**Tensegrity drop robot for rescue teams**

**Who and why**
- Fire brigades need gas readings and pictures from a spill, fire or collapse before anyone walks in.
- We want a soft tensegrity robot: a sensor pod hung in a frame of struts held apart by a tensioned net. It is thrown or dropped from a drone, and has no drive of its own.

**What it must do**
- Land on hard ground at up to 17 m/s, in any attitude, and keep working.
- Survive twenty such drops before wearing parts are replaced.
- Measure oxygen, carbon monoxide, hydrogen sulphide and combustible gas.
- See in every direction, with live video from one view at a time.
- Report its position and climate.
- Run 4 hours on data at 1.85 W, or 75 minutes with video, from a 7.4 V rechargeable battery.

**Limits**
- Mass 1.1 kg, for small drones.
- Fits inside a 620 mm sphere.
- Works in rain, spray and dust. No immersion.

**Must fit**
- The 20 mm "4-series" gas cells that brigades stock.
- The users' 900 MHz mesh radio and 2.4 GHz video receivers.
- A common 12 V adapter with a 5.5 × 2.1 mm plug, without opening the pod.

**In the field**
- The frame packs down without tools.
- Worn parts of the net are changed by hand.

**Volume and making**
- 200 a year.
- We have a small workshop and the usual outside suppliers: castings, machining, sheet work, plastics and rubber moulding, printing, composites, textiles, springs, welding and electronics assembly.

The designer's answer:

**What a landing asks**

At 1.1 kg and 17 m/s the robot brings ½ × 1.1 × 17² = 159 J. Any strut end may strike first, so I size each for 1.1 kN, an estimate still to be tested. The electronics need stopping distance: from 15 m/s, my estimate of what the net leaves the pod at worst, 15 mm of crush means 15² / (2 × 0.015) = 7,500 m/s², about 760 g. I size the pod's inside for a peak of 1,500 g.

**Frame and pod: what was weighed**

| Choice | Option | Result |
|---|---|---|
| Struts | Three, as a twisted prism | With ends on a 250 mm radius, the struts pass 65 mm from the centre. A pod of 62 mm radius cannot swing. Rejected |
| | Six, in three parallel pairs | Axes 97 mm from the centre. Chosen |
| Net | Plain cord | 5% stretch on about 290 mm gives 14 mm. Rejected |
| | Cord with steel springs | 62 mm of stretch before a set. Chosen |
| Pod | Rigid shell, boards fixed to it | 2 mm of give at 15 m/s means about 5,700 g. Rejected |
| | Soft skin, foam, floating core | About 20 mm of foam at the seam and the front crown. Chosen |

**The net**

Twenty-four outer members join the strut ends, and twelve inner ones hold the pod. The inner springs pull each pair of struts in to 194 mm between axes.

- Outer spring: 1.0 mm wire, 7.2 mm outside, 82 coils, 0.52 N/mm, 25.5 N fitted, set above 58 N.
- Inner spring: 1.2 mm wire, 8.6 mm outside, 70 coils, 0.74 N/mm, 20.5 N fitted, set above 82 N.

Elastic energy above the fitted state is 24 × 2.6 J + 12 × 4.3 J = 114 J. The finished robot brings about 182 J. As added steel falls too, holding it all elastically takes at least 2.2 times the spring steel, some 0.5 kg more, even if every spring bears its full share: 2.24 × 114 = ½ × 1.77 × 17². The model has the lighter springs, which wear out too soon at full speed; the choice stays open until the buyer answers. Double loops at their ends let a spring be wound out of its cord by hand.

**Struts that slide out**

The struts are 470 mm carbon tubes, 14.5 mm outside and 12.7 mm inside. With 80 GPa along the tube, buckling starts at π² × 80,000 × 893 / 470² = 3.2 kN, against 1.1 kN. Bending, as when the pod thrusts a strut aside, is still to be worked out. Aluminium tube of the same section weighs 49 g instead of 27 g, or 130 g more per robot.

Nothing is bonded. The net presses each tube between two spigots with about 85 N. Pulling its end nodes apart frees it.

**The node: metal for the cords, rubber for the ground**

A soft cap that held the cords would creep, so five cord loops lie round a metal spool and the cap is only a bumper. An M5 bolt clamps the spool's neck, not the cap. The blow reaches the spool's 1.5 mm upper flange: 1,100 N × 3 mm over a 23.6 mm root gives about 370 MPa. That needs 7075-T6, and is true of a square blow only. A slanting one loads one side more: the flange's thickness must be worked out for that.

**The pod's skin and its six eyes**

The skin is 1.2 mm TPU in two halves. Two springs pull up to 190 N on each of six eye bolts. Four eyes lie in the seam, where a pull would part two soft rims. There, a lug of each half overlaps the other, and the eye's nut passes through both. Four M3 bolts close the rest.

Six cameras look squarely out of the faces of a cube, three per half. They button into the skin and have 12 mm to give way. Seven vents with 40 micron mesh let gas in. The button and the charging socket sit in a well beside the rear pole.

**The floating core**

A nylon drum, 79 mm across, holds the pack between two round boards. The 50 g pack at 1,500 g pushes with 735 N. A web ties its bay to the drum, and 3 mm foam pads surround the pack. The gas cells stand in cups on the front board. Foam stops face all six eyes, so that an eye struck squarely meets foam before the core.

**Power, leads and heat**

A 7.4 V, 1.0 Ah pack holds 7.4 Wh. The main board carries charger, converters, controller, radio, video transmitter and camera selector; the sensor board carries cells and satellite receiver. A ten-core lead joins them through a slot in the drum's web. Each camera, the button, the charging socket and the climate sensor has its own plugged lead with slack. The 900 MHz wire aerial, about 80 mm long, folds into a groove in the rear foam. No wire leaves the pod. Seven graphite tapes carry the main board's heat to the skin.

**Pieces and how they are made**

| Piece | Material | Process, and what it asks |
|---|---|---|
| Strut | Carbon fibre | Bought to length |
| Cap, 3,200 a year with spares | TPU | Moulded; cored from below, drafted |
| Shell halves | TPU | Moulded without slides; ports draw toward the pole, seam eye holes drilled |
| Liners | Expanded polypropylene | Moulded; recovers after a blow |
| Spool | Aluminium 7075-T6 | Turned, tumbled smooth, anodised |
| Spigot | Aluminium 6061-T6 | Turned, tapped, anodised |
| Springs | Spring steel | Coiled, zinc plated, baked |
| Drum, board covers | PA12 | Powder printed; no tool at 200 a year, powder needs a way out |
| Pack lid | Acetal | Laser-cut |
| Pads, gaskets; stops | Foam | Cut from sheet; cut from cord |
| Two collars | TPU | Cut from tube |
| Boards | FR4 | Etched, assembled, coated |
| Cords, crimps, eyes, cells, cameras, radios, pack | – | Bought |

**Building and servicing**

1. Assemble the boards; fit pack, lid, boards and covers to the drum.
2. Fit pole eyes, cameras, screens and controls in the shell halves, the seam eyes' nuts in the rear one and the front liner in the front one.
3. Plug the rear leads, set the core with its rear liner in the rear half, plug the front leads and close the shell. Screw in the seam eyes last.
4. Crimp loops to the eyes and hook on the inner springs.
5. Build the twelve nodes and four spare ones, and hook the twelve and the outer springs on.
6. Push the collars on two struts, then insert all six, each between two nodes pulled apart.

Opening the pod means removing four bolts and four eyes. That is also the only way to the memory card.

**Check against the brief**

No release until the changes named here are made, the tests are passed and the buyer has answered. The model has none of these changes yet: it still has the thinner foam, the smaller pod, the present pack and heat path, circuits without explosion protection, loops crimped on at the eyes, and four struts without collars.

- **17 m/s, any attitude: missed at the worst place.** The net alone stops the pod up to an estimated 7 m/s; faster, the pod reaches the ground. Square blows on a pole or a seam eye leave a few millimetres of foam. A slanting blow over a gas cell's cup uses it all, an eye that misses its stop reaches the core, and a camera can be pressed onto its cover. The foam there must be thicker and the pod larger, by an amount to be found in slanting drops; this costs mass and room to swing between the struts.
- **Battery after a landing: to be tested.** Such packs are qualified to 150 g, a tenth of the peak here; keeping to that needs 76 mm of stroke from 15 m/s. A damaged pack can burn, and can't be seen without taking the core apart: choose one that passes twenty blows of 1,500 g fully charged, even if larger and heavier. After a hard landing, and through the next charge, keep the robot in the open and under watch.
- **Twenty drops: missed at full speed.** Estimate for the springs: five at 17 m/s, eight at 15 m/s, twenty at 12 m/s. Foam, gas cells and cameras have yet to prove their twenty; a pellistor's fine wire can break. Question to the buyer: are full-speed springs worth 0.5 kg or more?
- **Mass 1.1 kg: missed.** Struts 0.16, springs 0.41, nodes 0.24, pod 0.42, cords and collars 0.03: about 1.26 kg. The safer pack and circuits and the thicker foam come on top, and I see no cheap way to save even 0.16 kg: how much can the buyer's drones lift?
- **620 mm sphere: met.** About 564 mm over the caps.
- **4 hours of data: to be tested.** 7.4 / 1.85 = 4.0 h with a new, full pack, and no reserve. The safer pack must also hold a reserve for age and cold, and what explosion-protected circuits lose.
- **75 minutes of video: to be tested.** At 4.8 W the energy lasts 92 minutes, but above 55 °C on the main board the controller is to fall back to single pictures. In still air video warms the pack by an estimated 23 K, and the board at least as much, so expect this from 55 − 23 = 32 °C outside at the latest, and perhaps in cooler air. The board needs a better path for its heat, still to be sized.
- **Four gases in 4-series cells, position, climate: provided.** Readings to be tested. Pack, circuits or a static spark from the plastic skin could ignite the gas: the whole robot must be built and certified explosion-protected, at a cost in mass.
- **View in every direction: to be tested.** Each lens must cover its face of the cube.
- **Rain, spray, dust: to be tested.** The spigots touch carbon fibre, which corrodes bare aluminium in the wet, so they are anodised like the spools. Watch them for corrosion where that layer wears.
- **Radio and video links: to be tested for range, and with the users' own sets.**
- **12 V charging, pod closed: to be tested.** The socket is reached from outside; the charger is still to be proved.
- **Packs down without tools: met.** An end node pulled back 15 mm frees a strut; the pull rises from about 85 N to about 110 N.
- **Net changed by hand: met for springs and, with the whole node, for the cords at the caps; missed for the cords at the eyes.** A cord loop needs a crimping tool, and at a cap the node must be undone. So four spare nodes come with the robot, cords crimped on, marked for their places: the loops differ in length, which makes four kinds of node, and there is one of each. To change one, free its strut and wind its five springs out of the old cords and into the new, all by hand. Hitch ready-crimped loops to the eyes from the start, their length to be worked out, as one crimped on there must be cut off.
- **Wear: missed on four struts.** The inner cords straddle all six struts, but only two have a collar there; on the others they can rub on bare carbon fibre. The size and shape of a guard for these must be worked out together with the pod's swing.
- **200 a year: not shown yet.** Five moulds and printed core parts suit it, but with its spare nodes each robot takes 92 crimped loops, or 18,400 a year. The workshop's hours must be worked out.

design.py (build123d, millimetres) builds the pieces and their assembly, and ends with product, the parts list, where each made piece names the folder of its shop programs. Its other words: bodies: what moves as one, the first standing still; joins: how the copies of a body hold; joints: a tree, each at 0 in the pose drawn; springs: their two ends; cables: drawn only; order: each copy with the way it comes from, and how far; show: about six seconds of the product at work; bends: pressed aside as the other moves; yearly: how many are made in a year; spec: the ratings, loads, sizes and flows of such a product. Part 1 of 2:

FILE: design.py
import functools
import math

from build123d import *


# Frame: three pairs of parallel rods, square to each other, round the pod
ROD_L, ROD_D, ROD_BORE = 470, 14.5, 12.7
GAP = 97  # from the centre to each rod's axis
COLLAR_D, COLLAR_L = 25, 23
COLLAR_GRIP = 0.5  # twice the tube's tolerance

# Node, along the rod from its end: spigot's flange, nut, cord washer, cap
FLANGE_T = 1.6
SPIGOT_D, SPIGOT_L, SPIGOT_LEAD = 12.6, 14, 1  # slides in the rod's 12.7 bore
RELIEF_D, RELIEF_L = 10, 7  # lightens the spigot
UNDERCUT_D, UNDERCUT_W, EDGE = 12, 2, 0.3  # lets the rod seat on the flange
BOLT_D, BOLT_PITCH, BOLT_L, BOLT_HEAD_D = 5, 0.8, 25, 11.8  # ISO 7380-2, a button head; its collar holds the cap, at the funnel's floor
WASHER_D, WASHER_T = 20, 1.8
HUB_D, HUB_H, HUB_BORE = 7.5, 6.3, 5.3  # all five loops of a node lie round this hub, one above the other
SEAT_D, SEAT_T = 18, 1.5  # a second flange shuts the loops in, and is the cap's seat
NECK_D, NECK_H = 7, 2.2  # takes the bolt's force off the soft cap
CAP_D, CAP_H, CAP_WAIST, CAP_FOOT_R, CAP_CROWN_R = 37, 17, 4.5, 15, 11
FUNNEL_R = 6.3
CAP_SQUEEZE, CAP_PLAY = 0.3, 0.2  # the bolt's head presses the funnel's floor by this, and then seats on the neck
HOLLOW_R, HOLLOW_Z, CAP_RIB = (10.5, 12.3, 15.8), (8.2, 13.6), 1.2  # the cap is cored from below to an even wall, with a rib between each two slits
SLIT_W, WIDE_SLIT_W, SLIT_H, CORD_WAY_W = 1.6, 3.8, 7.5, 5

# Net
CORD_D, BEND_R = 1.2, 1.5
STRAND = 1.15  # every loop lies doubled, its strands so far to each side
LOOP_PITCH, KNEE = 1.25, 0.52  # on the hub; a strand is drawn level for this share of its way to the washer's rim
SLIP = 24  # by this the springs of five triangles sit off the middle of their spans
INNER_LEG = 37
EYE_ASIDE = 1.1  # the two loops of an eye lie side by side on its wire
LAP, CRIMP_WALL, CRIMP_L, TAIL = 1.25, 0.35, 6, 0.3  # a string's two ends lie side by side in their sleeve
# Each end is a double loop, which halves its bending stress; the cord is wound into it as into a key ring, so that it stays on when slack and comes off without a tool
OUTER_SPRING = dict(wire=1, outer=7.2, active_coils=82, free_length=95, fitted_length=124, initial_tension=10.5)  # 520 N/m, 25.5 N as fitted, takes a set above 58 N
INNER_SPRING = dict(wire=1.2, outer=8.6, active_coils=70, free_length=97.5, fitted_length=113, initial_tension=9)  # 740 N/m, 20.5 N as fitted, takes a set above 82 N

# Pod: z runs from the seam to the front pole, x and y point to the anchors in the seam
POD_R, POD_H = 62, 56
WALL = 1.2  # a skin over the foam liner
RIM_MORE, RIM_H = 0.7, 11  # it thickens toward the seam, where the eyes pull and the halves lap
LIP_T, LIP_H, LIP_LEAN = 1, 2, 0.2  # the rear half's lip wedges into a rebate of the front half, and keeps spray out
RIM_DRAFT = 1.5  # the dome's centre lies this far beyond the seam, for draft
SWELL, SWELL_H = 4, 22  # the anchors draw the soft shell out
POLE_R = 6
SEAM_SEAT, EYE_SEAT_D = 65, 12
LUG_LEAN, LUG_PLAY, SEAM_PAD_W = 2, 0.15, 17  # under each seat a lug of the front half laps one of the rear half; the eye passes through both, and pins the seam shut
EYE_R, EYE_WIRE, EYE_RISE = 3.6, 2.2, 4.8
EYE_SHANK, EYE_GRIP, EYE_PAD_W = 4, 3.2, 13  # the wall is a flat pad at each eye
BARREL_D, BARREL_L, BARREL_GRIP = 4, 3, 0.3  # an eye is tightened on the barrel of a T-nut, which seals its bore in the soft pad
EYES = ("Seam eye", "Pole eye")
SEAM_FLANGE, POLE_FLANGE = (10, 8), 9  # the shank ends flush in the nut's flange, so that no tip points at the core
LEDGE_T = 1.8  # on the rear half's pads; it keeps the oblong flanges from turning
SEAM_BOLT_R, SEAM_BOLT_L, SCOOP_D, SCOOP_Z = 57.5, 25, 9, 7
BLEND_R, BLEND_AT = 15, (64, 135, 36)  # a shallow round dish at the head of one front scoop: its sphere's radius, and its centre's radius, angle and height
DOWEL_D, DOWEL_H = 5.6, (4, 1.5, 1.5, 1.5)  # rings round the bolts locate the halves; one is long, so that they shut in one position only
VENT_R, VENT_W, VENT_Z = 54.5, 6.5, 10
VENT_TOP, LAND_LEAN, LAND_W = 22, 20, 2.2  # a vent's floor and cheeks end in a leaning land, all round its window
SCREEN, FILM_T = (16.5, 10.5), 0.2  # a water-repellent mesh on each land stops spray and dust, and lets the wind through
PORT_TURN = -8  # of the cameras, against the anchors
PORT_RISE = math.degrees(math.atan(1 / math.sqrt(2)))  # six cameras look along the faces of a cube
PORT_ANGLES = (60, 180, 300)
PORT_TOP, PORT_D, PORT_FUNNEL_D, PORT_THROAT = 63, 23.5, 19.5, 58.8
PORT_FOOT, PORT_FOOT_R, PORT_APRON = 55, (15.5, 19.4), 4.6  # a port's ring runs out toward the seam, so that it draws from the mould
RIDGE_ARC, RIDGE_R, RIDGE_Z = 36, 63.2, (13, 21)  # its face is upright
WELL, WELL_X, WELL_Z = (17.5, 33), 19, 46.5  # a well beside the rear pole sinks the button and the charging socket
BUTTON_Y, BUTTON_D, BUTTON_L, JACK_Y, JACK_D, JACK_L = 8, 12, 11, -8.5, 8, 12
PANEL_T, PANEL_NUT_H = 2.5, 2
DRAFT = 1  # on slits, scoops and vents

# The cameras are buttoned into the soft shell and give way with it
CAMERA_SEAT, CAMERA_W, CAMERA_L = 56, 9, 5.5
LENS_NECK, LENS_D, LENS_RIM, LENS_GRIP = 7, 8.3, 1.3, 0.2  # the neck seals its hole, and the rim lies 3 below the port's ring

# The core, with pack, boards and gas cells, floats in two foam liners and touches the shell nowhere
CORE_R, SHOULDER_Z, CROWN_R, CROWN_Z = 39.5, 17, 29, 24  # a closed drum with two conical shoulders, on which the foam bears
LINER_SQUEEZE, LINER_PLAY = 0.4, 0.3
LEAD_ROOM_Z = 30  # the front liner's crown lies on the cups; the rear one's begins here, over the leads
SLOT_W, SLOT_R, TUNNEL_W = 14, 33, 22  # a liner's slot behind each camera, and the tunnel from it to its plug
POCKET_W, POCKET_FLOOR = 13.6, ((56, 0), (56, 8), (47, 23))  # a pocket behind each anchor joins the vents of both halves
GROOVE_W, GROOVE_FLOOR = 7, ((48, 23), (25, 29))  # in front, a groove runs on from it to the cups
CHANNEL_R, CHANNEL_H = (13, 21), 3  # a ring channel under the front crown takes the gas over the four inlets
KEY_ANGLE, KEY_W, KEY_H = 25, 4, 2  # clocks the core in the front liner
CORE_WALL, COVER_WALL, PRINT_PLAY = 1.4, 1.5, 0.2
EYE_WAY, STOP_WAY = 13, 16  # an eye that is struck in passes through the liner to its stop
TAB_ANGLES, TAB_W = (0, 135, 270), 5  # locate boards and covers on the drum
PACK, PAD_T, PAD_R, SQUEEZE = (29, 52, 15), 3, 2, 0.8  # foam on all six faces; it leaves 1.4 each way for tolerance and swelling
EDGE_PAD = (21, 14)
FLOOR_T, LID_T, EAR_L, EAR_OVER, LEAD_Y, LEAD_SLOT = 2.7, 3, 40, 1.8, -24, 4  # the lid's ears lie on the bay's walls, under the sensor board
BAY_WALL, WEB_T, WEB_Z = 1.6, 1.6, 3.2  # a web ties the bay's four walls to the drum over their whole length; its top lies at this height
WEB_WINDOW, WEB_WINDOW_AT = (12, 7), (22, -22.5)  # a slot on each side, clear of the posts: the plugs of link and pack pass straight through with their leads
STRAP_W, STRAP_FOOT_R, STRAP_H, STRAP_TURN = 20, 30, 21, 26  # graphite tape leads the main board's heat round the rear liner to the skin, to each side of an anchor
BOARD_Z, BOARD_T, BOARD_HOLE = 13, 1.6, 2.5
FRONT_SCREWS, REAR_SCREWS = (58, 34), (42, 28)
POST_D, POST_L, PILOT_D, BOSS_D, SINK_D, BOSS_FLOOR = 6, 8.5, 1.7, 7.2, 5, 2  # for ST2.2 thread-forming screws
DIMPLE_R, DIMPLE_W, DIMPLE_Z = 22, 21, 18.3  # behind each camera the cover sinks, and leaves it 12 to give way
FINGER_W = 14  # and round the climate sensor's plug
DISH_R, DISH_Z = (24.5, 27.5), 20  # and so behind button and charging socket
SHIELD_ROOM = 0.8  # the cameras' dimples end so far from the shields of radio and receiver
CELL_D, CELL_H, CELL_PITCH, CELL_PIN, CELL_PIN_L, CELL_PCD = 20, 16.6, 24, 1.5, 4.3, 13.5  # 4-series gas cells
CELL_HOLE, SOCKET_TAIL, LID_HOLE = 2, 2.2, 3.5  # their pin sockets are flush, so that they stand on the board, over the bay's walls
CUP_WALL, CUP_LIP, INLET_D = 1.1, 1.3, 14  # the retainer has a cup round each cell
GASKET_D, GASKET_T, GASKET_SQUEEZE = 19, 1.5, 0.5  # holds a cell down, and clamps a membrane under its inlet
STOP_D, STOP_L, STOP_GRIP = 12, 20, 0.6  # a foam stop in a well of each cover takes the pole's eye; no part stands under it
SEAM_STOP_D, SEAM_STOP_L = 15, 12  # and one in a blind well of the drum takes each eye of the seam
PROBE = (13, 10.5, 1, (2.5, 2.5, 2))  # the climate sensor lies behind a front vent, away from the core's heat
CELLS = {"Oxygen cell": (1, 1, (0, 180)), "Monoxide cell": (-1, 1, (0, 135, 225)), "Sulphide cell": (-1, -1, (0, 135, 225)), "Pellistor": (1, -1, (0, 135, 225))}
SOCKETS = {"Camera": (7, 4.25, 4.05), "Link": (15.75, 4.25, 4.05), "Button": (8.25, 4.25, 4.05), "Climate": (8.25, 4.25, 4.05), "Charge lead": (5.75, 4.25, 4.05), "Battery": (7.9, 4.5, 6)}  # JST GH 3, 10, 4, 4 and 2, and PH 3
SOCKET_WALL, PLUG_HEAD, PLUG_GRIP, PLUG_ROOM = 0.6, 1.6, 0.04, 0.8
CARD, CARD_SEAT = (15, 11, 0.8), (-5.2, 0, 0.4)  # microSD
CARD_ANGLE, CARD_R, CARD_NOTCH = 105, 29.3, (36, 13)  # the card's end stands free in a notch, and the liner keeps it in
# Modules: long, wide, thick, their shield, and the place of their U.FL aerial socket
RADIO_SIZE, VIDEO_SIZE, RECEIVER_SIZE = (19.3, 13.5, 0.8, (13, 11, 2.2), (8, -3.5)), (13, 15, 0.8, (10, 7, 2.6), (-3, -5.5)), (9.6, 14, 0.8, (8.6, 13, 2))
UFL_D, UFL_H, AERIAL_WINDOW, AERIAL_WAY = 2, 1.25, 7, 3.5  # the radio's aerial stands in a groove of the rear crown
# Quarter-wave wires, from their plugs
RADIO_AERIAL = ((0, 0, 2), (0, 0, 23), (-28, 0, 23), (-28, 32, 23))
VIDEO_AERIAL = ((0, 0, 2), (0, 0, 10), (5, 21, 10))
# The ways of the leads; a camera's is seen from its port, in the front and in the rear half
CAMERA_LEADS = (((37, -3, 38), (35, 1, 35), (36, 0, 28), (41, -1, 21), (49, -5, 19), (48, -12, 23), (39, -10, 27), (31, -3, 28)),
                ((37, 3, 37), (35, -1, 34), (35, -1, 29), (39, 0, 24), (47, 3, 18), (50, 9, 23), (41, 12, 29), (34, 6, 30)))
BUTTON_LEAD = ((14, 8, 26), (3, 8, 22), (-12, 10, 22), (-14, 22, 26), (0, 23, 28))
CHARGE_LEAD = ((13, -9, 27), (1, -8, 26), (-7, -5, 25), (-19, 1, 25), (-26, -7, 27), (-19, -15, 28))
CLIMATE_LEAD = ((48, -2, 31), (39, 2, 40), (28, -1, 45), (28, -2, 32))
LINK_LEAD = ((-23.5, -1.5, 4), (-23.5, -9.5, 5), (-22.5, -21, 6), (-22, -25, 2), (-21.5, -21, -3), (-21, -10, -2.5), (-20, 1.5, -3.5), (-20.5, 18, 0), (-28.5, 19.5, 0.5), (-29, 11, -1), (-24.5, 4.5, -2.5))
PACK_LEAD = ((20.5, -25.5, 3.5), (23, -28, -3), (23.5, -25.5, -8), (27, -16.5, -11.5), (33, -13, -10.5), (35, -12, -5), (31, -13, 0), (23, -10.5, 0), (21, -2, 0))
# Places on a board: x, y and turn
CAMERA_SOCKET = (32, 5.5)  # out from the middle, and aside from the camera's way
LINK_SOCKETS, BATTERY_SOCKET = ((-23.5, 1, 270), (23.5, 1, 90)), (-23.5, 2, 90)  # on the boards' backs
BUTTON_SOCKET, CHARGE_LEAD_SOCKET, CLIMATE_SOCKET = (6.5, 20.5, 0), (-12.5, -15.5, 90), (26.5, 0, 90)
RADIO, VIDEO, RECEIVER = (2, -15.5, 0), (21, 0, 0), (0, -30.2, 0)

# Travel on landing
POD_TRAVEL, POD_SWAY = 45, 4  # up and down, and degrees to each side, until an eye's crimps near their rod
POD_HANG = 200  # the pod's swing to the side is given as a turn about a point so far above it
CLOSES, OPENS = 8, 75  # each rod toward the centre, until a collar nears its eye; and away from it, as far as a landing ever throws a pair open

UP = (Align.CENTER, Align.CENTER, Align.MIN)
DOWN = (Align.CENTER, Align.CENTER, Align.MAX)
OUTWARD = (Align.MIN, Align.CENTER, Align.MIN)
X, Y, Z = Vector(1, 0, 0), Vector(0, 1, 0), Vector(0, 0, 1)
FLIP = Rot(0, 180, 0)
QUARTERS = range(0, 360, 90)
NUT_H, LOCK_NUT_H, NUT_FLATS, SEAM_WASHER_T = 4.7, 4, 5.5, 0.5
CAP_Z = FLANGE_T + NUT_H + WASHER_T
SEAT_Z = HUB_H + SEAT_T
HEAD_Z = SEAT_Z + NECK_H
BOARD_TOP = BOARD_Z + BOARD_T
CUP_D, CUP_DEPTH = CELL_D + 2 * PRINT_PLAY, CELL_H + GASKET_T - GASKET_SQUEEZE + FILM_T
CUP_TOP = BOARD_TOP + CUP_DEPTH + CUP_LIP
BAY = tuple(size + 2 * (PAD_T - SQUEEZE) for size in PACK)
BAY_TOP, BAY_END = BOARD_Z - LID_T, BAY[1] / 2 + BAY_WALL
BAY_FLOOR, PACK_Z = BAY_TOP - BAY[2], BAY_TOP - BAY[2] / 2
CARD_SOCKET = (CARD_R * math.cos(math.radians(CARD_ANGLE)), CARD_R * math.sin(math.radians(CARD_ANGLE)), CARD_ANGLE)


def polar(r, angle, z=0):
    return Vector(r * math.cos(math.radians(angle)), r * math.sin(math.radians(angle)), z)


def at(place, point):
    return (place * Pos(point)).position


def facing(origin, z_dir, x_dir):
    return Plane(origin=origin, x_dir=x_dir, z_dir=z_dir).location


def square(way, to):
    """The direction square to way that lies nearest to the other."""
    return (to - way * to.dot(way)).normalized()


# ---------------------------------------------------------------- geometry of the net
# A node is (pair, side, end). Its z points out of the rod, and its x to the other rod of the pair.
PAIRS = ((X, Y), (Y, Z), (Z, X))
NODES = {(k, side, end): facing(across * side * GAP + along * end * ROD_L / 2, along * end, -across * side)
         for k, (along, across) in enumerate(PAIRS) for side in (1, -1) for end in (1, -1)}
RODS = {(k, side): facing(across * side * GAP, along, -across * side) for k, (along, across) in enumerate(PAIRS) for side in (1, -1)}
ANCHORS = {(k, end): facing(along * end * (POD_H if k == 1 else SEAM_SEAT), along * end, across * end) for k, (along, across) in enumerate(PAIRS) for end in (1, -1)}
CORD_Z = CAP_Z + CORD_D / 2
STEEP = math.degrees(math.atan2(GAP, GAP - ROD_L / 2 - CORD_Z))  # where the spans to the next pair leave a cap
SHALLOW = math.degrees(math.atan2(ROD_L / 2 + CORD_Z, GAP))  # and those from the pair before
RIM = Vector(WASHER_D / 2, 0, CORD_Z)  # a loop bends over the washer here
# The eight closed triangles, by their octant, each with the slip of its three springs
TRIANGLES = {(1, 1, 1): 0, (1, -1, 1): 0, (1, -1, -1): 0, (1, 1, -1): SLIP, (-1, 1, 1): SLIP, (-1, -1, 1): SLIP, (-1, -1, -1): SLIP, (-1, 1, -1): SLIP}
SPANS = [(octant, k) for octant in TRIANGLES for k in range(3)]
# An outer loop: at the steep (0) or the shallow (1) end of its span, to the left or the right, and its spring's slip
LAYS = {f"{kind} cord {name}": (end, side, slip) for kind, end, slip in (("Outer", 0, 0), ("Slid", 0, SLIP), ("Shallow", 1, 0), ("Long", 1, SLIP))
        for name, side in (("left", 1), ("right", -1))}
LEVELS = {(1, 1): 0, (1, -1): 1, (0, 1): 2, (0, -1): 3}  # on the hub; the inner loop lies on top


def corner(octant, k):
    return k % 3, octant[(k + 1) % 3], octant[k % 3]


def hand(octant):
    return -math.prod(octant)


def outer_hooks(octant, k, slip):
    """The two hooks of the spring between corners k and k + 1 of a triangle."""
    a, b = (at(NODES[corner(octant, k + n)], polar(RIM.X, hand(octant) * angle, RIM.Z)) for n, angle in enumerate((STEEP, SHALLOW)))
    way = (b - a).normalized()
    return [(a + b) / 2 + way * (end * OUTER_SPRING["fitted_length"] / 2 - slip) for end in (-1, 1)]


APEX = EYE_RISE + math.sqrt(EYE_R ** 2 - EYE_ASIDE ** 2) - 0.1  # the pod's loops go round the eye's wire here, above its seat


def inner_hooks(seat):
    """The two hooks of an inner spring, and the apex in the eye, seen from the node."""
    apex, usual = (Vector(GAP, 0, s + APEX - ROD_L / 2) for s in (seat, SEAM_SEAT))
    first = RIM + (usual - RIM).normalized() * INNER_LEG
    return first, first + (apex - first).normalized() * INNER_SPRING["fitted_length"], apex


def spring_place(a, b, across):
    """The hooks stand square to the plane in which the cord's strands lie."""
    way = (b - a).normalized()
    return facing(a, way, square(way, across).cross(way))


def bight(tip, way, across, radius=STRAND):
    """The half turn round a spring's hook."""
    return Edge.make_three_point_arc(tip + across * radius, tip + way * radius, tip - across * radius)


def strand(*points, radius=BEND_R):
    with BuildLine() as line:
        FilletPolyline(*points, radius=radius)
    return list(line.edges())


def lapped(a, b, far, aside):
    """A strand from a to b that holds the string's two ends: the points that end it from a, those that take it up again toward b, and the crimp's place."""
    way = (b - a).normalized()
    side, middle, half = square(way, aside), a + way * far, CRIMP_L / 2 + TAIL
    return [middle + way * half], [middle + side * LAP - way * half, middle + side * LAP + way * (half + 1), middle + way * (half + 5)], facing(middle + side * LAP / 2, way, side)


def hub_loop(tip, level, spread):
    """From a spring's hook over the washer's rim, round its hub, and back. It leaves along x."""
    r, z, way = (HUB_D + CORD_D) / 2, CORD_Z + level * LOOP_PITCH, (tip - RIM).normalized()
    leaves, across = math.degrees(math.atan2(STRAND, RIM.X) + math.acos(r / math.hypot(RIM.X, STRAND))), square(way, Y)
    sides = []
    for s in (1, -1):
        rim, on_hub = RIM + Y * s * STRAND, polar(r, s * leaves, z)
        knee = [on_hub + (Vector(rim.X, rim.Y, z) - on_hub) * KNEE] if level else []
        sides.append([tip + across * s * spread, rim, *knee, on_hub])
    a, b = sides
    ends, begins, crimp = lapped(a[1], a[0], CRIMP_L + 1, -Z)
    round_hub = Edge.make_three_point_arc(a[-1], polar(r, 180, z), b[-1])
    return [*strand(*ends, *a[1:]), *strand(*begins, a[0]), *strand(*b), round_hub, bight(tip, way, across, spread)], crimp


def leaving(end, side):
    return Rot(0, 0, side * (STEEP, SHALLOW)[end])


@functools.cache
def outer_path(end, side, slip):
    octant, spread = (1, 1, -side), (OUTER_SPRING["outer"] - CORD_D) / 2 - OUTER_SPRING["wire"] - 0.05
    hook = at((NODES[corner(octant, end)] * leaving(end, side)).inverse(), outer_hooks(octant, 0, slip)[end])
    return hub_loop(hook - (hook - RIM).normalized() * (spread - (CORD_D + OUTER_SPRING["wire"]) / 2), LEVELS[end, side], spread)


@functools.cache
def cap_path():
    return hub_loop(inner_hooks(SEAM_SEAT)[0], len(LEVELS), STRAND)


@functools.cache
def pod_path(seat):
    """From an inner spring's hook round the eye's wire, and back, with a quarter twist. Each spring has a loop of its own, so that no cord runs in an eye; its sleeve lies close behind the wire."""
    _, hook, apex = inner_hooks(seat)
    wire, tip, r = Vector(0, EYE_ASIDE, APEX), hook - apex + Z * APEX, (EYE_WIRE + CORD_D) / 2 + 0.06
    way = (tip - wire).normalized()
    across = way.cross(Y).normalized()
    a, b = ([wire + across * s * r, tip + square(way, Y) * s * STRAND] for s in (1, -1))
    ends, begins, crimp = lapped(*a, CRIMP_L / 2 + 1, Y)
    return [Edge.make_line(*ends, a[0]), *strand(*begins, a[1]), Edge.make_line(*b), bight(wire, -way, across, r), bight(tip, way, square(way, Y))], crimp


# ---------------------------------------------------------------- frame
def tube(outside, bore, length, align=(Align.CENTER,) * 3):
    with BuildPart() as p:
        Cylinder(outside / 2, length, align=align)
        Cylinder(bore / 2, length, align=align, mode=Mode.SUBTRACT)
    return p.part


def make_rod():
    return tube(ROD_D, ROD_BORE, ROD_L)


def make_collar():
    return tube(COLLAR_D, ROD_D - COLLAR_GRIP, COLLAR_L)


def make_crimp():
    """An oval sleeve, as swaged on two cords."""
    with BuildPart() as p:
        with BuildSketch():
            SlotCenterToCenter(LAP, CORD_D + 2 * CRIMP_WALL)
            SlotCenterToCenter(LAP, CORD_D, mode=Mode.SUBTRACT)
        extrude(amount=CRIMP_L / 2, both=True)
    return p.part


def spring_tube(wire, outer, active_coils, fitted_length, **_):
    steel = active_coils * math.pi * (outer - wire) * wire ** 2 / fitted_length
    with BuildPart() as p:
        add(tube(outer, outer - 2 * wire, fitted_length, UP))
        with Locations((0, 0, wire)):
            Cylinder(math.sqrt(outer ** 2 - steel) / 2, fitted_length - 2 * wire, align=UP, mode=Mode.SUBTRACT)
    return p.part


def make_outer_spring():
    return spring_tube(**OUTER_SPRING)


def make_inner_spring():
    return spring_tube(**INNER_SPRING)


def make_cord(edges, crimp):
    """Its two ends are pressed together in the crimp."""
    path = Wire.combine(edges)[0]
    with BuildPart() as p:
        with BuildSketch(Plane(origin=path @ 0, z_dir=path % 0)):
            Circle(CORD_D / 2)
        sweep(path=path)
        with Locations(crimp):
            Box(LAP, CORD_D / 2, CRIMP_L)
    return p.part


def make_spigot():
    with BuildPart() as p:
        Cylinder(ROD_D / 2, FLANGE_T, align=UP)
        Cylinder(UNDERCUT_D / 2, UNDERCUT_W, align=DOWN)
        with Locations((0, 0, -SPIGOT_L)):
            Cylinder(SPIGOT_D / 2, SPIGOT_L - UNDERCUT_W, align=UP)
        chamfer(p.edges().filter_by(GeomType.CIRCLE).sort_by(Axis.Z)[0], SPIGOT_LEAD)
        with Locations(Pos(0, 0, -SPIGOT_L) * FLIP):
            CounterBoreHole(BOLT_D / 2, RELIEF_D / 2, RELIEF_L)
        chamfer(p.edges().filter_by(GeomType.CIRCLE).group_by(Axis.Z)[-1], EDGE)
        chamfer(p.edges().filter_by(GeomType.CIRCLE).group_by(SortBy.RADIUS)[0].sort_by(Axis.Z)[0], EDGE)
    return p.part


def make_cord_washer():
    """A spool: the loops lie round its hub and run over the round rim of its lower flange, whose top is z = 0."""
    rim = (WASHER_D - WASHER_T) / 2
    with BuildPart() as p:
        with BuildSketch(Plane.XZ):
            with BuildLine():
                Polyline((rim, 0), (HUB_D / 2, 0), (HUB_D / 2, HUB_H), (SEAT_D / 2, HUB_H), (SEAT_D / 2, SEAT_Z - EDGE), (SEAT_D / 2 - EDGE, SEAT_Z), (NECK_D / 2, SEAT_Z),
                         (NECK_D / 2, HEAD_Z - EDGE), (NECK_D / 2 - EDGE, HEAD_Z), (HUB_BORE / 2, HEAD_Z), (HUB_BORE / 2, -WASHER_T), (rim, -WASHER_T))
                ThreePointArc((rim, -WASHER_T), (WASHER_D / 2, -WASHER_T / 2), (rim, 0))
            make_face()
        revolve(axis=Axis.Z)
    return p.part


@functools.cache
def cap_body():
    """A dome with a rounded skirt, and a funnel that sinks the bolt's head."""
    r, floor = CAP_D / 2, HEAD_Z + CAP_SQUEEZE
    with BuildPart() as p:
        with BuildSketch(Plane.XZ):
            with BuildLine():
                Polyline((FUNNEL_R, floor), (0, floor), (0, 0), (CAP_FOOT_R, 0))
                Spline((CAP_FOOT_R, 0), (r - 0.9, 1.5), (r, CAP_WAIST), tangents=((1, 0.1), (0.04, 1)))
                Spline((r, CAP_WAIST), (r - 1.9, 10.3), (CAP_CROWN_R + 2.8, CAP_H - 1.8), (CAP_CROWN_R, CAP_H), (CAP_CROWN_R - 2.8, CAP_H - 1.8), (FUNNEL_R, floor), tangents=((-0.04, 1), (-0.2, -1)))
            make_face()
        revolve(axis=Axis.Z)
    return p.part


@functools.cache
def cap_ways():
    """What is open from below: the ribbed hollow, the spool's pocket and neck, and five slits with a way for each loop."""
    slits, lean = (-STEEP, -SHALLOW, 0, SHALLOW, STEEP), math.tan(math.radians(DRAFT))
    (inner, top, outer), (knee, height) = HOLLOW_R, HOLLOW_Z
    with BuildPart() as p:
        with BuildSketch(Plane.XZ):
            Polygon((inner, 0), (outer, 0), (outer - lean * knee, knee), (top, height), (inner + lean * height, height), align=None)
        revolve(axis=Axis.Z)
        with BuildSketch():
            with Locations(*(Rot(0, 0, (a + b) / 2) * Pos(SEAT_D / 2, 0) for a, b in zip(slits, (*slits[1:], 360 - STEEP)))):
                Rectangle(CAP_D / 2, CAP_RIB - 2 * lean * height, align=(Align.MIN, Align.CENTER))
        extrude(amount=height, taper=-DRAFT, mode=Mode.SUBTRACT)
        with BuildSketch():
            for angle in slits:
                with Locations(Rot(0, 0, angle)):
                    Rectangle(CAP_D / 2 + 1, SLIT_W if angle else WIDE_SLIT_W, align=(Align.MIN, Align.CENTER))
                    Rectangle(top, CORD_WAY_W, align=(Align.MIN, Align.CENTER))
        extrude(amount=SLIT_H, taper=DRAFT)
        Cone(SEAT_D / 2 + CAP_PLAY + lean * SEAT_Z, SEAT_D / 2 + CAP_PLAY, SEAT_Z, align=UP)
        Cone(NECK_D / 2 + CAP_PLAY, NECK_D / 2 + CAP_PLAY / 4, HEAD_Z + CAP_SQUEEZE, align=UP)
    return p.part


def make_cap():
    with BuildPart() as p:
        add(cap_body())
        add(cap_ways(), mode=Mode.SUBTRACT)
    return p.part


# ---------------------------------------------------------------- pod shell
def port(angle):
    """A camera's frame: z is its line of sight from the pod's centre, and y leans to the pole."""
    return Rot(0, 0, angle) * facing((0, 0, 0), polar(math.cos(math.radians(PORT_RISE)), 0, math.sin(math.radians(PORT_RISE))), Y)


def shell_ports(rear):
    return [port(a + (-PORT_TURN if rear else PORT_TURN)) for a in PORT_ANGLES]


def shell_bolts():
    return [Pos(polar(SEAM_BOLT_R, a)) for a in range(45, 360, 90)]


def dome_height(wall):
    return (POD_H - wall + RIM_DRAFT) / math.sqrt(1 - (POLE_R / (POD_R - wall)) ** 2)


def dome_outline(wall, z, inset=0):
    """The dome's section at a height: a circle that swells toward each anchor."""
    radius = (POD_R - wall) * math.sqrt(1 - ((z + RIM_DRAFT) / dome_height(wall)) ** 2) - inset
    if wall:
        radius -= RIM_MORE * math.exp(-(z / RIM_H) ** 2)
    swell = SWELL * math.exp(-((z + wall / 2) / SWELL_H) ** 2)
    points = [polar(radius + swell * math.cos(math.radians(2 * a)) ** 4, a, z) for a in range(40, 400, 10)]
    return Wire([Edge.make_spline(points, periodic=True, parameters=list(range(37)))])


@functools.cache
def dome(wall=0):
    """The half's outer body: a flattened sphere that swells toward each anchor in the seam. With a wall, the hollow in it, which reaches past the seam."""
    height = dome_height(wall)
    low, high = math.asin((RIM_DRAFT - wall / 2) / height), math.acos(POLE_R / (POD_R - wall))
    return Solid.make_loft([dome_outline(wall, height * math.sin(low + (high - low) * k / 12) - RIM_DRAFT) for k in range(13)])


@functools.cache
def port_ring():
    with BuildPart() as p:
        with BuildSketch(Plane.XY.offset(PORT_FOOT)):
            with Locations((0, -PORT_APRON)):
                Ellipse(*PORT_FOOT_R)
        with BuildSketch(Plane.XY.offset(PORT_TOP)):
            Circle(PORT_D / 2)
        loft()
        fillet(p.faces().sort_by(Axis.Z)[-1].edges(), 1.5)
    return p.part


@functools.cache
def port_funnel():
    """So flat that it draws along the pole's axis."""
    r, flare = (LENS_NECK - LENS_GRIP) / 2, (PORT_FUNNEL_D - LENS_NECK + LENS_GRIP) / 2 / (PORT_TOP - PORT_THROAT)
    with BuildPart() as p:
        with Locations((0, 0, PORT_THROAT)):
            Cone(r, PORT_FUNNEL_D / 2 + flare, PORT_TOP - PORT_THROAT + 1, align=UP)
    return p.part


@functools.cache
def lens_hole():
    with BuildPart() as p:
        with Locations((0, 0, CAMERA_SEAT)):
            Cylinder((LENS_NECK - LENS_GRIP) / 2, PORT_THROAT - CAMERA_SEAT, align=UP)
    return p.part


@functools.cache
def camera_seat():
    with BuildPart() as p:
        with Locations((0, 0, CAMERA_SEAT)):
            Cone(CAMERA_W - 1, CAMERA_W + 7, 5, align=UP)
    return p.part


@functools.cache
def shell_body(rear):
    """The dome with its three port rings, and on the rear half a ridge under one of them."""
    with BuildPart() as p:
        add(dome())
        with Locations(*shell_ports(rear)):
            add(port_ring())
        if rear:
            with BuildSketch(Plane.XZ.rotated((0, 0, 180 - RIDGE_ARC / 2))):
                low, high = RIDGE_Z
                Polygon((VENT_R, low - 4), (RIDGE_R - 3, low - 4), (RIDGE_R, low), (RIDGE_R - 0.3, high - 1), (RIDGE_R - 1.3, high), (VENT_R, high + 1), align=None)
            revolve(axis=Axis.Z, revolution_arc=RIDGE_ARC)
    return p.part


def vents(rear):
    return [Rot(0, 0, a) for a in QUARTERS if not (rear and a == 180)]


def land():
    """The middle of a vent's window; z points into the pod."""
    half = (VENT_TOP - VENT_Z) / 2
    return Pos(VENT_R + half * math.tan(math.radians(LAND_LEAN)), 0, VENT_Z + half) * Rot(0, -90 - LAND_LEAN, 0)


@functools.cache
def vent_cheeks():
    with BuildPart() as p:
        with BuildSketch(Plane.XY.offset(VENT_Z - LAND_W)):
            with Locations((VENT_R - LAND_W, 0)):
                Rectangle(POD_R + SWELL - VENT_R + LAND_W, VENT_W + 2 * LAND_W, align=(Align.MIN, Align.CENTER))
        extrude(amount=VENT_TOP, taper=-DRAFT)
        split(bisect_by=Plane(land()), keep=Keep.BOTTOM)
    return p.part


@functools.cache
def pole_pad():
    with BuildPart() as p:
        with Locations((0, 0, POD_H - EYE_GRIP)):
            Cone(EYE_PAD_W / 2, EYE_PAD_W / 2 + EYE_GRIP, EYE_GRIP, align=UP)
    return p.part


@functools.cache
def seam_pads(thick=EYE_GRIP, wide=SEAM_PAD_W, foot=-1):
    with BuildPart() as p:
        with BuildSketch(Plane.XY.offset(foot)):
            with Locations(*(Rot(0, 0, a) * Pos(SEAM_SEAT - thick, 0) for a in QUARTERS)):
                Rectangle(2 * thick, wide, align=(Align.MIN, Align.CENTER))
        extrude(amount=POD_H, taper=-DRAFT / 2)
    return p.part


@functools.cache
def shell_room(rear):
    """The hollow, less the bolts' bosses, the eyes' pads and ledges, the vents' cheeks, the cameras' flat seats and the well's floor"""
    with BuildPart() as p:
        add(dome(WALL))
        with BuildSketch(Plane.XY.offset(-1)):
            with Locations(*shell_bolts()):
                Circle(SCOOP_D / 2 + WALL)
        extrude(amount=POD_H, taper=-DRAFT / 2, mode=Mode.SUBTRACT)
        add(seam_pads(), mode=Mode.SUBTRACT)
        with Locations(*vents(rear)):
            add(vent_cheeks(), mode=Mode.SUBTRACT)
        add(pole_pad(), mode=Mode.SUBTRACT)
        with Locations(*shell_ports(rear)):
            add(camera_seat(), mode=Mode.SUBTRACT)
        if rear:
            add(seam_pads(EYE_GRIP + LEDGE_T, EYE_PAD_W, SEAM_FLANGE[1] / 2 + LUG_PLAY), mode=Mode.SUBTRACT)
            with BuildSketch(Plane.XY.offset(WELL_Z - PANEL_T)):
                with Locations((WELL_X, 0)):
                    RectangleRounded(WELL[0] + 2 * WALL, WELL[1] + 2 * WALL, 4 + WALL)
            extrude(amount=POD_H - WELL_Z + PANEL_T, taper=-DRAFT, mode=Mode.SUBTRACT)
        else:
            with Locations(polar(*BLEND_AT)):
                Sphere(BLEND_R + WALL, mode=Mode.SUBTRACT)
    return p.part


def panel_holes():
    return {"Power switch": (Pos(WELL_X, BUTTON_Y, WELL_Z), BUTTON_D), "Charge socket": (Pos(WELL_X, JACK_Y, WELL_Z), JACK_D)}


@functools.cache
def shell_scoops(rear):
    """What is sunk in from the pole's side: the bolts' scoops, the gas vents and the well."""
    with BuildPart() as p:
        with BuildSketch(Plane.XY.offset(SCOOP_Z)):
            with Locations(*shell_bolts()):
                Circle(SCOOP_D / 2)
        extrude(amount=POD_H - SCOOP_Z, taper=-DRAFT / 2)
        with BuildSketch(Plane.XY.offset(VENT_Z)):
            with Locations(*(vent * Pos(VENT_R + 8, 0) for vent in vents(rear))):
                SlotOverall(16, VENT_W)
        extrude(amount=POD_H - VENT_Z, taper=-DRAFT)
        if rear:
            with BuildSketch(Plane.XY.offset(WELL_Z)):
                with Locations((WELL_X, 0)):
                    RectangleRounded(*WELL, 4)
            extrude(amount=POD_H - WELL_Z, taper=-DRAFT)
        else:
            with Locations(polar(*BLEND_AT)):
                Sphere(BLEND_R)
    return p.part


def seam_seats():
    return [facing(polar(SEAM_SEAT, a), polar(1, a), Z) for a in QUARTERS]


@functools.cache
def shell_lugs(rear, recess=False):
    """A half's four round lugs past the seam, or its recesses for the other half's. Each takes half of the pad's thickness, the front ones outside, and thins toward its tip"""
    lap = Plane(Pos(SEAM_SEAT - EYE_GRIP / 2, 0) * Rot(0, 90 + (LUG_LEAN if rear else -LUG_LEAN), 0))
    with BuildPart() as lug:
        with BuildSketch(Plane.YZ.offset(lap.origin.X)):
            Circle(EYE_SEAT_D / 2 + (LUG_PLAY if recess else 0))
        extrude(amount=EYE_GRIP if recess else EYE_GRIP / 2, both=True)
        split(bisect_by=Plane.XY, keep=Keep.TOP if recess else Keep.BOTTOM)
        split(bisect_by=lap, keep=Keep.TOP if rear == recess else Keep.BOTTOM)
    with BuildPart() as p:
        with Locations(*(Rot(0, 0, a) for a in QUARTERS)):
            add(lug.part)
    return p.part


@functools.cache
def shell_holes(rear):
    """What opens toward the seam: the holes of the bolts, the pole's eye and the well, and seats and the lugs' recesses for four eyes."""
    bore = (BARREL_D - BARREL_GRIP) / 2
    with BuildPart() as p:
        for bolt, dowel in zip(shell_bolts(), dowel_heights(rear)):
            with Locations(bolt * Pos(0, 0, -dowel * rear)):
                Cone(1.8, 1.65, SCOOP_Z + dowel * rear, align=UP)
                if not rear:
                    Cone(DOWEL_D / 2 + 0.15, DOWEL_D / 2 + 0.05, dowel + 0.3, align=UP)
        with Locations((0, 0, POD_H)):
            Cone(bore + 0.08, bore, EYE_GRIP, align=DOWN)
        with Locations(*seam_seats()):
            Cylinder(EYE_SEAT_D / 2, 2, align=UP)
        add(shell_lugs(rear, recess=True))
        for place, d in panel_holes().values() if rear else ():
            with Locations(place):
                Cone(d / 2 + 0.15, d / 2 + 0.1, PANEL_T, align=DOWN)
    return p.part


def dowel_heights(rear):
    """For each bolt of a half, which sees the other half's bolts mirrored."""
    return [DOWEL_H[k] for k in ((1, 0, 3, 2) if rear else range(4))]


@functools.cache
def shell_dowels():
    with BuildPart() as p:
        for bolt, dowel in zip(shell_bolts(), dowel_heights(rear=True)):
            with Locations(bolt):
                Cone(DOWEL_D / 2 - 0.1, DOWEL_D / 2, dowel, align=DOWN)
    return p.part


@functools.cache
def shell_lap(rear):
    """The rear half's lip, or the front half's rebate for it. It runs from each eye's pad to the next bosses, whose broad faces the bolts squeeze"""
    tip, play = (-LIP_H, LINER_PLAY) if rear else (LIP_H + LINER_PLAY, 0.1)
    ring = lambda root, end: [Face(dome_outline(WALL, 0, root)), Pos(0, 0, tip) * Face(dome_outline(WALL, 0, end))]
    outside, inside = ring(-LIP_T, LIP_LEAN - LIP_T), ring(-0.05, -0.1) if rear else ring(LIP_T, LIP_T)
    with BuildPart() as p:
        loft(outside, ruled=True)
        loft(inside, ruled=True, mode=Mode.SUBTRACT)
        with BuildSketch():
            with Locations(*shell_bolts()):
                Circle(SCOOP_D / 2 + WALL + play)
            with Locations(*(Rot(0, 0, a) * Pos(SEAM_SEAT, 0) for a in QUARTERS)):
                Rectangle(2 * (EYE_GRIP + LIP_T), SEAM_PAD_W + 2 * play)
        extrude(amount=tip, taper=-DRAFT, mode=Mode.SUBTRACT)
    return p.part


def make_shell(rear):
    with BuildPart() as p:
        add(shell_body(rear))
        add(shell_room(rear), mode=Mode.SUBTRACT)
        add(shell_scoops(rear), mode=Mode.SUBTRACT)
        with Locations(*shell_ports(rear)):
            add(port_funnel(), mode=Mode.SUBTRACT)
            add(lens_hole(), mode=Mode.SUBTRACT)
        if rear:
            add(shell_dowels())
        add(shell_lap(rear), mode=Mode.ADD if rear else Mode.SUBTRACT)
        add(shell_holes(rear), mode=Mode.SUBTRACT)
        add(shell_lugs(rear))
        with Locations(*seam_seats()):
            Hole((BARREL_D - BARREL_GRIP) / 2, EYE_GRIP + 1)
    return p.part


def make_front_shell():
    return make_shell(False)


def make_rear_shell():
    return make_shell(True)


@functools.cache
def liner_body(rear):
    """Fills a half to its skin, crown and all, but for the cameras' slots, the gas grooves, the pole's way, and room for bosses, seats and the well"""
    cameras = [a + (-PORT_TURN if rear else PORT_TURN) for a in PORT_ANGLES]
    with BuildPart() as p:
        add(dome(WALL))
        split(bisect_by=Plane.XY)
        with BuildSketch(Plane.XY.offset(SHOULDER_Z)):
            Circle(EYE_WAY / 2)
            with Locations(*(Rot(0, 0, a) * Pos(SLOT_R, 0) for a in cameras)):
                Rectangle(POD_R, SLOT_W, align=(Align.MIN, Align.CENTER))
            for place, d in panel_holes().values() if rear else ():
                with Locations((place.position.X, place.position.Y)):
                    Circle(d / 2 + LINER_PLAY)
        extrude(amount=POD_H - SHOULDER_Z, taper=-DRAFT, mode=Mode.SUBTRACT)
        with BuildSketch():
            with Locations(*shell_bolts()):
                Circle(SCOOP_D / 2 + WALL + LINER_PLAY)
        extrude(amount=POD_H, taper=-DRAFT, mode=Mode.SUBTRACT)
        for floor, wide in ((POCKET_FLOOR, POCKET_W), *(() if rear else ((GROOVE_FLOOR, GROOVE_W),))):
            with BuildSketch(*(Plane.XZ.rotated((0, 0, a)) for a in QUARTERS)):
                Polygon(*floor, (floor[-1][0], POD_H), (POD_R + SWELL, POD_H), (POD_R + SWELL, floor[0][1]), align=None)
            extrude(amount=wide / 2, both=True, mode=Mode.SUBTRACT)
        with Locations(*shell_ports(rear)):
            add(camera_seat(), mode=Mode.SUBTRACT)
        add(pole_pad(), mode=Mode.SUBTRACT)
        add(seam_pads(EYE_GRIP + LINER_PLAY, SEAM_PAD_W + 2 * LINER_PLAY), mode=Mode.SUBTRACT)
        if rear:
            with BuildSketch(Plane.XY.offset(WELL_Z - PANEL_T - PANEL_NUT_H - LINER_PLAY)):
                with Locations((WELL_X, 0)):
                    RectangleRounded(*(size + 2 * (WALL + LINER_PLAY) for size in WELL), 4 + WALL)
                Rectangle(WELL_X, EYE_WAY - 2, align=(Align.MIN, Align.CENTER))
            extrude(amount=POD_H - CROWN_Z, taper=-DRAFT, mode=Mode.SUBTRACT)
        else:
            with Locations(polar(*BLEND_AT)):
                Sphere(BLEND_R + WALL, mode=Mode.SUBTRACT)
    return p.part


@functools.cache
def liner_room(rear):
    """The core's seat, with a way for each eye and a tunnel over each camera's plug; in front a keyway and the gas channel, behind the radio aerial's groove"""
    roof = LEAD_ROOM_Z if rear else CUP_TOP
    with BuildPart() as p:
        with BuildSketch(Plane.XZ):
            channel = [] if rear else [(CHANNEL_R[1] + 0.5, roof), (CHANNEL_R[1], roof + CHANNEL_H), (CHANNEL_R[0], roof + CHANNEL_H), (CHANNEL_R[0] - 0.5, roof)]
            Polygon((0, 0), (CORE_R, 0), (CORE_R - LINER_SQUEEZE, SHOULDER_Z - LINER_SQUEEZE), (CROWN_R, CROWN_Z - 2 * LINER_PLAY), (CROWN_R - LINER_PLAY, roof), *channel, (0, roof), align=None)
        revolve(axis=Axis.Z)
        with BuildSketch():
            with Locations(*(Rot(0, 0, a) * Pos(DIMPLE_R + 2, 0) for a in PORT_ANGLES)):
                Rectangle(CORE_R, TUNNEL_W, align=(Align.MIN, Align.CENTER))
            Circle(CORE_R - 1, mode=Mode.INTERSECT)
        extrude(amount=LEAD_ROOM_Z, taper=DRAFT)
        with Locations(*(facing(polar(CROWN_R, a), polar(1, a), Z) for a in QUARTERS)):
            Cylinder(STOP_WAY / 2, BAY_END + SEAM_STOP_L + 1 - CROWN_R, align=UP)
            Cylinder(EYE_WAY / 2, POCKET_FLOOR[0][0] + 1 - CROWN_R, align=UP)
        split(bisect_by=Plane.XY)
        if rear:
            wire = [at(aerial_place(RADIO, RADIO_SIZE), point) for point in RADIO_AERIAL[1:]]
            for a, b in zip(wire, wire[1:]):
                with BuildSketch(Plane.XY.offset(CROWN_Z)):
                    with Locations(((a.X + b.X) / 2, (a.Y + b.Y) / 2)):
                        Rectangle(abs(a.X - b.X) + AERIAL_WAY, abs(a.Y - b.Y) + AERIAL_WAY)
                extrude(amount=a.Z + AERIAL_WAY / 2 - CROWN_Z, taper=DRAFT)
        else:
            with BuildSketch():
                with Locations(Rot(0, 0, KEY_ANGLE)):
                    Rectangle(CORE_R + KEY_H + 1, KEY_W + 0.6, align=(Align.MIN, Align.CENTER))
            extrude(amount=BOARD_Z + 1, taper=DRAFT)
    return p.part


def liner(rear):
    body, room = liner_body(rear), liner_room(rear)
    with BuildPart() as p:
        add(body)
        add(room, mode=Mode.SUBTRACT)
    return p.part


def make_liner():
    return liner(rear=False)


def make_rear_liner():
    return liner(rear=True)


def probe_place():
    """On the slope of the first pocket; x points up the slope."""
    low, high = (Vector(r, 0, z) for r, z in POCKET_FLOOR[1:])
    return facing((low + high) / 2, Y.cross(high - low), high - low)


# ---------------------------------------------------------------- the core. Each side is a deck, with a board and a cover
def deck_screws(rear):
    wide, long = REAR_SCREWS if rear else FRONT_SCREWS
    return [Vector(x * wide / 2, y * long / 2) for x in (1, -1) for y in (1, -1)]


def on_board(x, y, turn=0):
    return Pos(x, y, BOARD_TOP) * Rot(0, 0, turn)


def under_board(x, y, turn=0):
    return Pos(x, y, BOARD_Z) * Rot(0, 0, turn) * FLIP


def camera_sockets(rear):
    far, aside = CAMERA_SOCKET
    return [(*tuple(polar(far, a) + polar(-aside if rear else aside, a + 90))[:2], a) for a in PORT_ANGLES]


def cell_place(name):
    x, y, _ = CELLS[name]
    return x * CELL_PITCH / 2, y * CELL_PITCH / 2, math.degrees(math.atan2(y, x))


def cell_pins(name):
    return [polar(CELL_PCD / 2, a) for a in CELLS[name][2]]


def pin_sockets():
    return [(name, on_board(*cell_place(name)) * Pos(pin)) for name in CELLS for pin in cell_pins(name)]


def aerial_place(spot, size):
    return on_board(*spot) * Pos(*size[4], size[2])


def edge_pads():
    """Two on each side of the pack and one on each end; z points out of the pack."""
    sides = [(X * s, Y * n * (EDGE_PAD[0] + 0.4) / 2, PACK[0]) for s in (1, -1) for n in (1, -1)] + [(Y * s, Vector(), PACK[1]) for s in (1, -1)]
    return [facing(way * size / 2 + along + Z * PACK_Z, way, Z.cross(way)) for way, along, size in sides]


def seam_wells():
    """The floors of the drum's four wells; z points to the eye."""
    return [facing(polar(BAY_END, a), polar(1, a), Z) for a in QUARTERS]


def strap_angles(side):
    """In the rear half; the card's notch takes the place of one."""
    return [a + side * STRAP_TURN for a in QUARTERS if abs(a + side * STRAP_TURN - CARD_ANGLE) > STRAP_TURN]

def make_carrier():
    """A closed drum between the two boards, with the pack's bay in it. A web between them takes the pack's weight in a landing, and stiffens the drum against the foam"""
    inside = CORE_R - CORE_WALL
    with BuildPart() as p:
        with BuildSketch():
            with GridLocations(BAY[0] + BAY_WALL, 0, 2, 1):
                Rectangle(BAY_WALL, 2 * CORE_R)
            with GridLocations(0, BAY[1] + BAY_WALL, 1, 2):
                Rectangle(BAY[0], BAY_WALL)
        extrude(amount=BOARD_Z, both=True)
        with BuildSketch(Plane.XY.offset(WEB_Z)):
            Circle(CORE_R)
            Rectangle(*BAY[:2], mode=Mode.SUBTRACT)
            with Locations(*((side * WEB_WINDOW_AT[0], WEB_WINDOW_AT[1]) for side in (1, -1))):
                SlotOverall(*WEB_WINDOW, rotation=90, mode=Mode.SUBTRACT)
        extrude(amount=-WEB_T)
        with Locations(*(well * Pos(0, 0, -BAY_WALL) for well in seam_wells())):
            Cylinder((SEAM_STOP_D - STOP_GRIP) / 2 + CUP_WALL, SEAM_STOP_L, align=UP)
        Cylinder(inside + CORE_WALL / 2, 2 * BOARD_Z, mode=Mode.INTERSECT)
        add(tube(2 * CORE_R, 2 * inside, 2 * BOARD_Z))
        with Locations(*seam_wells()):
            Cone((SEAM_STOP_D - STOP_GRIP) / 2, SEAM_STOP_D / 2, SEAM_STOP_L, align=UP, mode=Mode.SUBTRACT)
        with Locations((0, 0, BAY_FLOOR)):
            Box(BAY[0], BAY[1], FLOOR_T, align=DOWN)
        # Notches for the lid's ears and, above the web, for the pack's lead
        with Locations((0, 0, BAY_TOP)):
            Box(BAY[0] + 2 * BAY_WALL, EAR_L + 2 * PRINT_PLAY, LID_T, align=UP, mode=Mode.SUBTRACT)
        with BuildSketch(Plane.YZ.offset(BAY[0] / 2)):
            with Locations((LEAD_Y, BOARD_Z)):
                SlotOverall(2 * (BOARD_Z - WEB_Z - EDGE), LEAD_SLOT, rotation=90)
        extrude(amount=BAY_WALL, mode=Mode.SUBTRACT)
        # Posts, bored through so that the powder runs out; the front ones stand on the web and are tied to the drum, the rear ones hang on the bay
        with BuildSketch(Plane.XY.offset(BOARD_Z)):
            with Locations(*(Rot(0, 0, math.degrees(math.atan2(s.Y, s.X))) * Pos(s.length, 0) for s in deck_screws(rear=False))):
                Circle(POST_D / 2)
                Rectangle(inside + CORE_WALL / 2 - deck_screws(rear=False)[0].length, POST_D / 2, align=(Align.MIN, Align.CENTER))
        extrude(amount=WEB_Z - BOARD_Z)
        with Locations(*(screw + Z * BOARD_Z for screw in deck_screws(rear=False))):
            Hole(PILOT_D / 2, BOARD_Z)
        with BuildSketch(Plane.XY.offset(-BOARD_Z)):
            with Locations(*deck_screws(rear=True)):
                Rectangle(POST_D, POST_D)
                Circle(PILOT_D / 2, mode=Mode.SUBTRACT)
        extrude(amount=POST_L)
        # Reliefs for the heat straps, tabs, the key, and room for a finger under the card
        with Locations(*(FLIP * Rot(0, 0, a) * Pos(STRAP_FOOT_R - PRINT_PLAY, 0, BOARD_Z - FILM_T) for side in (1, -1) for a in strap_angles(side))):
            Box(CORE_R, STRAP_W + 2 * PRINT_PLAY, FILM_T, align=OUTWARD, mode=Mode.SUBTRACT)
        for deck in (Location(), FLIP):
            with BuildSketch(Plane(deck * Pos(0, 0, BOARD_Z))):
                with Locations(*(Rot(0, 0, a) for a in TAB_ANGLES)):
                    Rectangle(CORE_R, TAB_W, align=(Align.MIN, Align.CENTER))
                Circle(CORE_R, mode=Mode.INTERSECT)
                Circle(inside, mode=Mode.SUBTRACT)
            extrude(amount=SHOULDER_Z - BOARD_Z - 1, taper=3)
        with Locations(Rot(0, 0, KEY_ANGLE) * Pos(inside + CORE_WALL / 2, 0, 1)):
            Box(KEY_H + CORE_WALL / 2, KEY_W, BOARD_Z - 1, align=OUTWARD)
        with Locations(FLIP * Rot(0, 0, CARD_ANGLE) * Pos(CARD_NOTCH[0] + 1, 0, BOARD_Z - 3)):
            Box(CORE_R, CARD_NOTCH[1], BOARD_Z, align=OUTWARD, mode=Mode.SUBTRACT)
    return p.part


def board_outline(rear):
    """A disc with notches for the drum's tabs, and one under the card"""
    with BuildSketch() as s:
        Circle(CORE_R)
        with Locations(*(Rot(0, 0, a) * Pos(CORE_R - CORE_WALL - 2 * PRINT_PLAY, 0) for a in TAB_ANGLES)):
            Rectangle(CORE_R, TAB_W + 3 * PRINT_PLAY, align=(Align.MIN, Align.CENTER), mode=Mode.SUBTRACT)
        if rear:
            with Locations(Rot(0, 0, CARD_ANGLE) * Pos(CARD_NOTCH[0], 0)):
                Rectangle(CORE_R, CARD_NOTCH[1], align=(Align.MIN, Align.CENTER), mode=Mode.SUBTRACT)
        fillet(s.vertices(), 0.5)
    return s.sketch


def make_main_board():
    outline = board_outline(rear=True)
    with BuildPart() as p:
        extrude(outline, amount=BOARD_T)
        with Locations(*deck_screws(rear=True)):
            Hole(BOARD_HOLE / 2)
    return p.part


def make_sensor_board():
    outline = board_outline(rear=False)
    with BuildPart() as p:
        extrude(outline, amount=BOARD_T)
        with Locations(*deck_screws(rear=False)):
            Hole(BOARD_HOLE / 2)
        with Locations(*(Pos(0, 0, -BOARD_Z) * place for _, place in pin_sockets())):
            Hole(CELL_HOLE / 2)
    return p.part


def cover_body(rear, wall=0):
    """A rim and a conical shoulder, sunk behind the cameras, but not over radio and receiver; the rear one is dished. With a wall, the hollow in it."""
    (x, y, turn), shield = (RADIO, RADIO_SIZE[3]) if rear else (RECEIVER, RECEIVER_SIZE[3])
    slope = math.atan2(CROWN_Z - SHOULDER_Z, CORE_R - CROWN_R)
    drop, inward = wall * math.tan(math.pi / 4 - slope / 2), wall * math.tan(slope / 2)
    top = [(DISH_R[1] + inward, CROWN_Z - wall), (DISH_R[0] + inward, DISH_Z - wall), (0, DISH_Z - wall)] if rear else [(0, CROWN_Z - wall)]
    with BuildPart() as p:
        with BuildSketch(Plane.XZ):
            Polygon((0, BOARD_TOP), (CORE_R - wall, BOARD_TOP), (CORE_R - wall, SHOULDER_Z - drop), (CROWN_R - inward, CROWN_Z - wall), *top, align=None)
        revolve(axis=Axis.Z)
        with BuildSketch(Plane.XY.offset(DIMPLE_Z - wall)):
            with Locations(*(Rot(0, 0, a) * Pos(DIMPLE_R - wall, 0) for a in PORT_ANGLES)):
                Rectangle(CORE_R, DIMPLE_W + 2 * wall, align=(Align.MIN, Align.CENTER))
            with Locations((x, y)):
                Rectangle(*(size + 2 * (SHIELD_ROOM + COVER_WALL - wall) for size in shield[:2]), rotation=turn, mode=Mode.SUBTRACT)
        extrude(amount=CROWN_Z, mode=Mode.SUBTRACT)
        if not rear:
            with Locations((DIMPLE_R - wall, 0, DIMPLE_Z - wall)):
                Box(CORE_R, FINGER_W + 2 * wall, CROWN_Z, align=OUTWARD, mode=Mode.SUBTRACT)
    return p.part


def cover(rear, windows):
    """Stands on its board's rim and on four sunk bosses, and has a window for each plug"""
    outside, hollow, outline = cover_body(rear), cover_body(rear, COVER_WALL), board_outline(rear)
    with BuildPart() as p:
        with Locations(*(screw + Z * BOARD_TOP for screw in deck_screws(rear))):
            Cylinder(BOSS_D / 2, CROWN_Z, align=UP)
        add(outside, mode=Mode.INTERSECT)
        add(outside - hollow)
        extrude(outline, amount=CROWN_Z + 1, mode=Mode.INTERSECT)
        with Locations(*(screw + Z * CROWN_Z for screw in deck_screws(rear))):
            CounterBoreHole(BOARD_HOLE / 2, SINK_D / 2, CROWN_Z - BOARD_TOP - BOSS_FLOOR)
        for kind, spot in (*(("Camera", spot) for spot in camera_sockets(rear)), *windows):
            with BuildSketch(Plane(on_board(*spot))):
                RectangleRounded(*(size + 2 * PLUG_ROOM for size in SOCKETS[kind][:2]), 1)
            extrude(amount=CROWN_Z, mode=Mode.SUBTRACT)
    return p.part


def make_board_cover():
    """The main board's cover. The well of the rear pole's stop stands on bare board, and props the dish"""
    lid = cover(True, (("Button", BUTTON_SOCKET), ("Charge lead", CHARGE_LEAD_SOCKET)))
    with BuildPart() as p:
        add(lid)
        with Locations((0, 0, CROWN_Z)):
            Cylinder((STOP_D - STOP_GRIP) / 2 + CUP_WALL, CROWN_Z - BOARD_TOP, align=DOWN)
            Hole((STOP_D - STOP_GRIP) / 2, CROWN_Z - BOARD_TOP - COVER_WALL)
            Cone((STOP_D - STOP_GRIP) / 2, STOP_D / 2, EDGE, align=DOWN, mode=Mode.SUBTRACT)
        with Locations(aerial_place(RADIO, RADIO_SIZE), aerial_place(VIDEO, VIDEO_SIZE)):
            Cylinder(AERIAL_WINDOW / 2, CROWN_Z, align=UP, mode=Mode.SUBTRACT)
    return p.part


def make_cell_retainer():
    """The sensor board's cover. Its four cups stand on the board, and hold each cell all round and by the whole rim of its face"""
    lid = cover(False, (("Climate", CLIMATE_SOCKET),))
    cups = [Vector(*cell_place(name)[:2]) for name in CELLS]
    with BuildPart() as p:
        with BuildSketch(Plane.XY.offset(BOARD_TOP)):
            Rectangle(CELL_PITCH, CELL_PITCH)
            with Locations(*cups):
                Circle(CUP_D / 2 + CUP_WALL)
        extrude(amount=CUP_TOP - BOARD_TOP)
        add(lid)
        with Locations(*(Pos(cup + Z * BOARD_TOP) * FLIP for cup in cups)):
            CounterBoreHole(INLET_D / 2, CUP_D / 2, CUP_DEPTH)
            Cone(CUP_D / 2, CUP_D / 2 + EDGE, EDGE, align=DOWN, mode=Mode.SUBTRACT)
        with Locations((0, 0, CUP_TOP)):
            Hole((STOP_D - STOP_GRIP) / 2, CUP_TOP - BOARD_TOP - COVER_WALL)
    return p.part


def lid_outline():
    with BuildSketch() as s:
        Rectangle(BAY[0] - 2 * PRINT_PLAY, BAY[1] - 2 * PRINT_PLAY)
        Rectangle(BAY[0] + 2 * (CORE_WALL + EAR_OVER), EAR_L)
        fillet(s.vertices(), 0.5)
    return s.sketch


def make_battery_lid():
    """Backs the sensor board, and keeps the cells' pins off the pack."""
    outline = lid_outline()
    with BuildPart() as p:
        extrude(outline, amount=LID_T)
        with Locations(*((place.position.X, place.position.Y) for _, place in pin_sockets())):
            Hole(LID_HOLE / 2)
    return p.part


def pad(long, wide):
    with BuildPart() as p:
        with BuildSketch():
            RectangleRounded(long, wide, PAD_R)
        extrude(amount=PAD_T)
    return p.part


def make_battery_pad():
    return pad(*PACK[:2])


def make_edge_pad():
    return pad(*EDGE_PAD)


def make_cell_gasket():
    return tube(GASKET_D, INLET_D, GASKET_T, UP)


def disc(d, thick):
    with BuildPart() as p:
        Cylinder(d / 2, thick, align=UP)
    return p.part


def make_eye_stop():
    return disc(STOP_D, STOP_L)


def make_seam_stop():
    return disc(SEAM_STOP_D, SEAM_STOP_L)
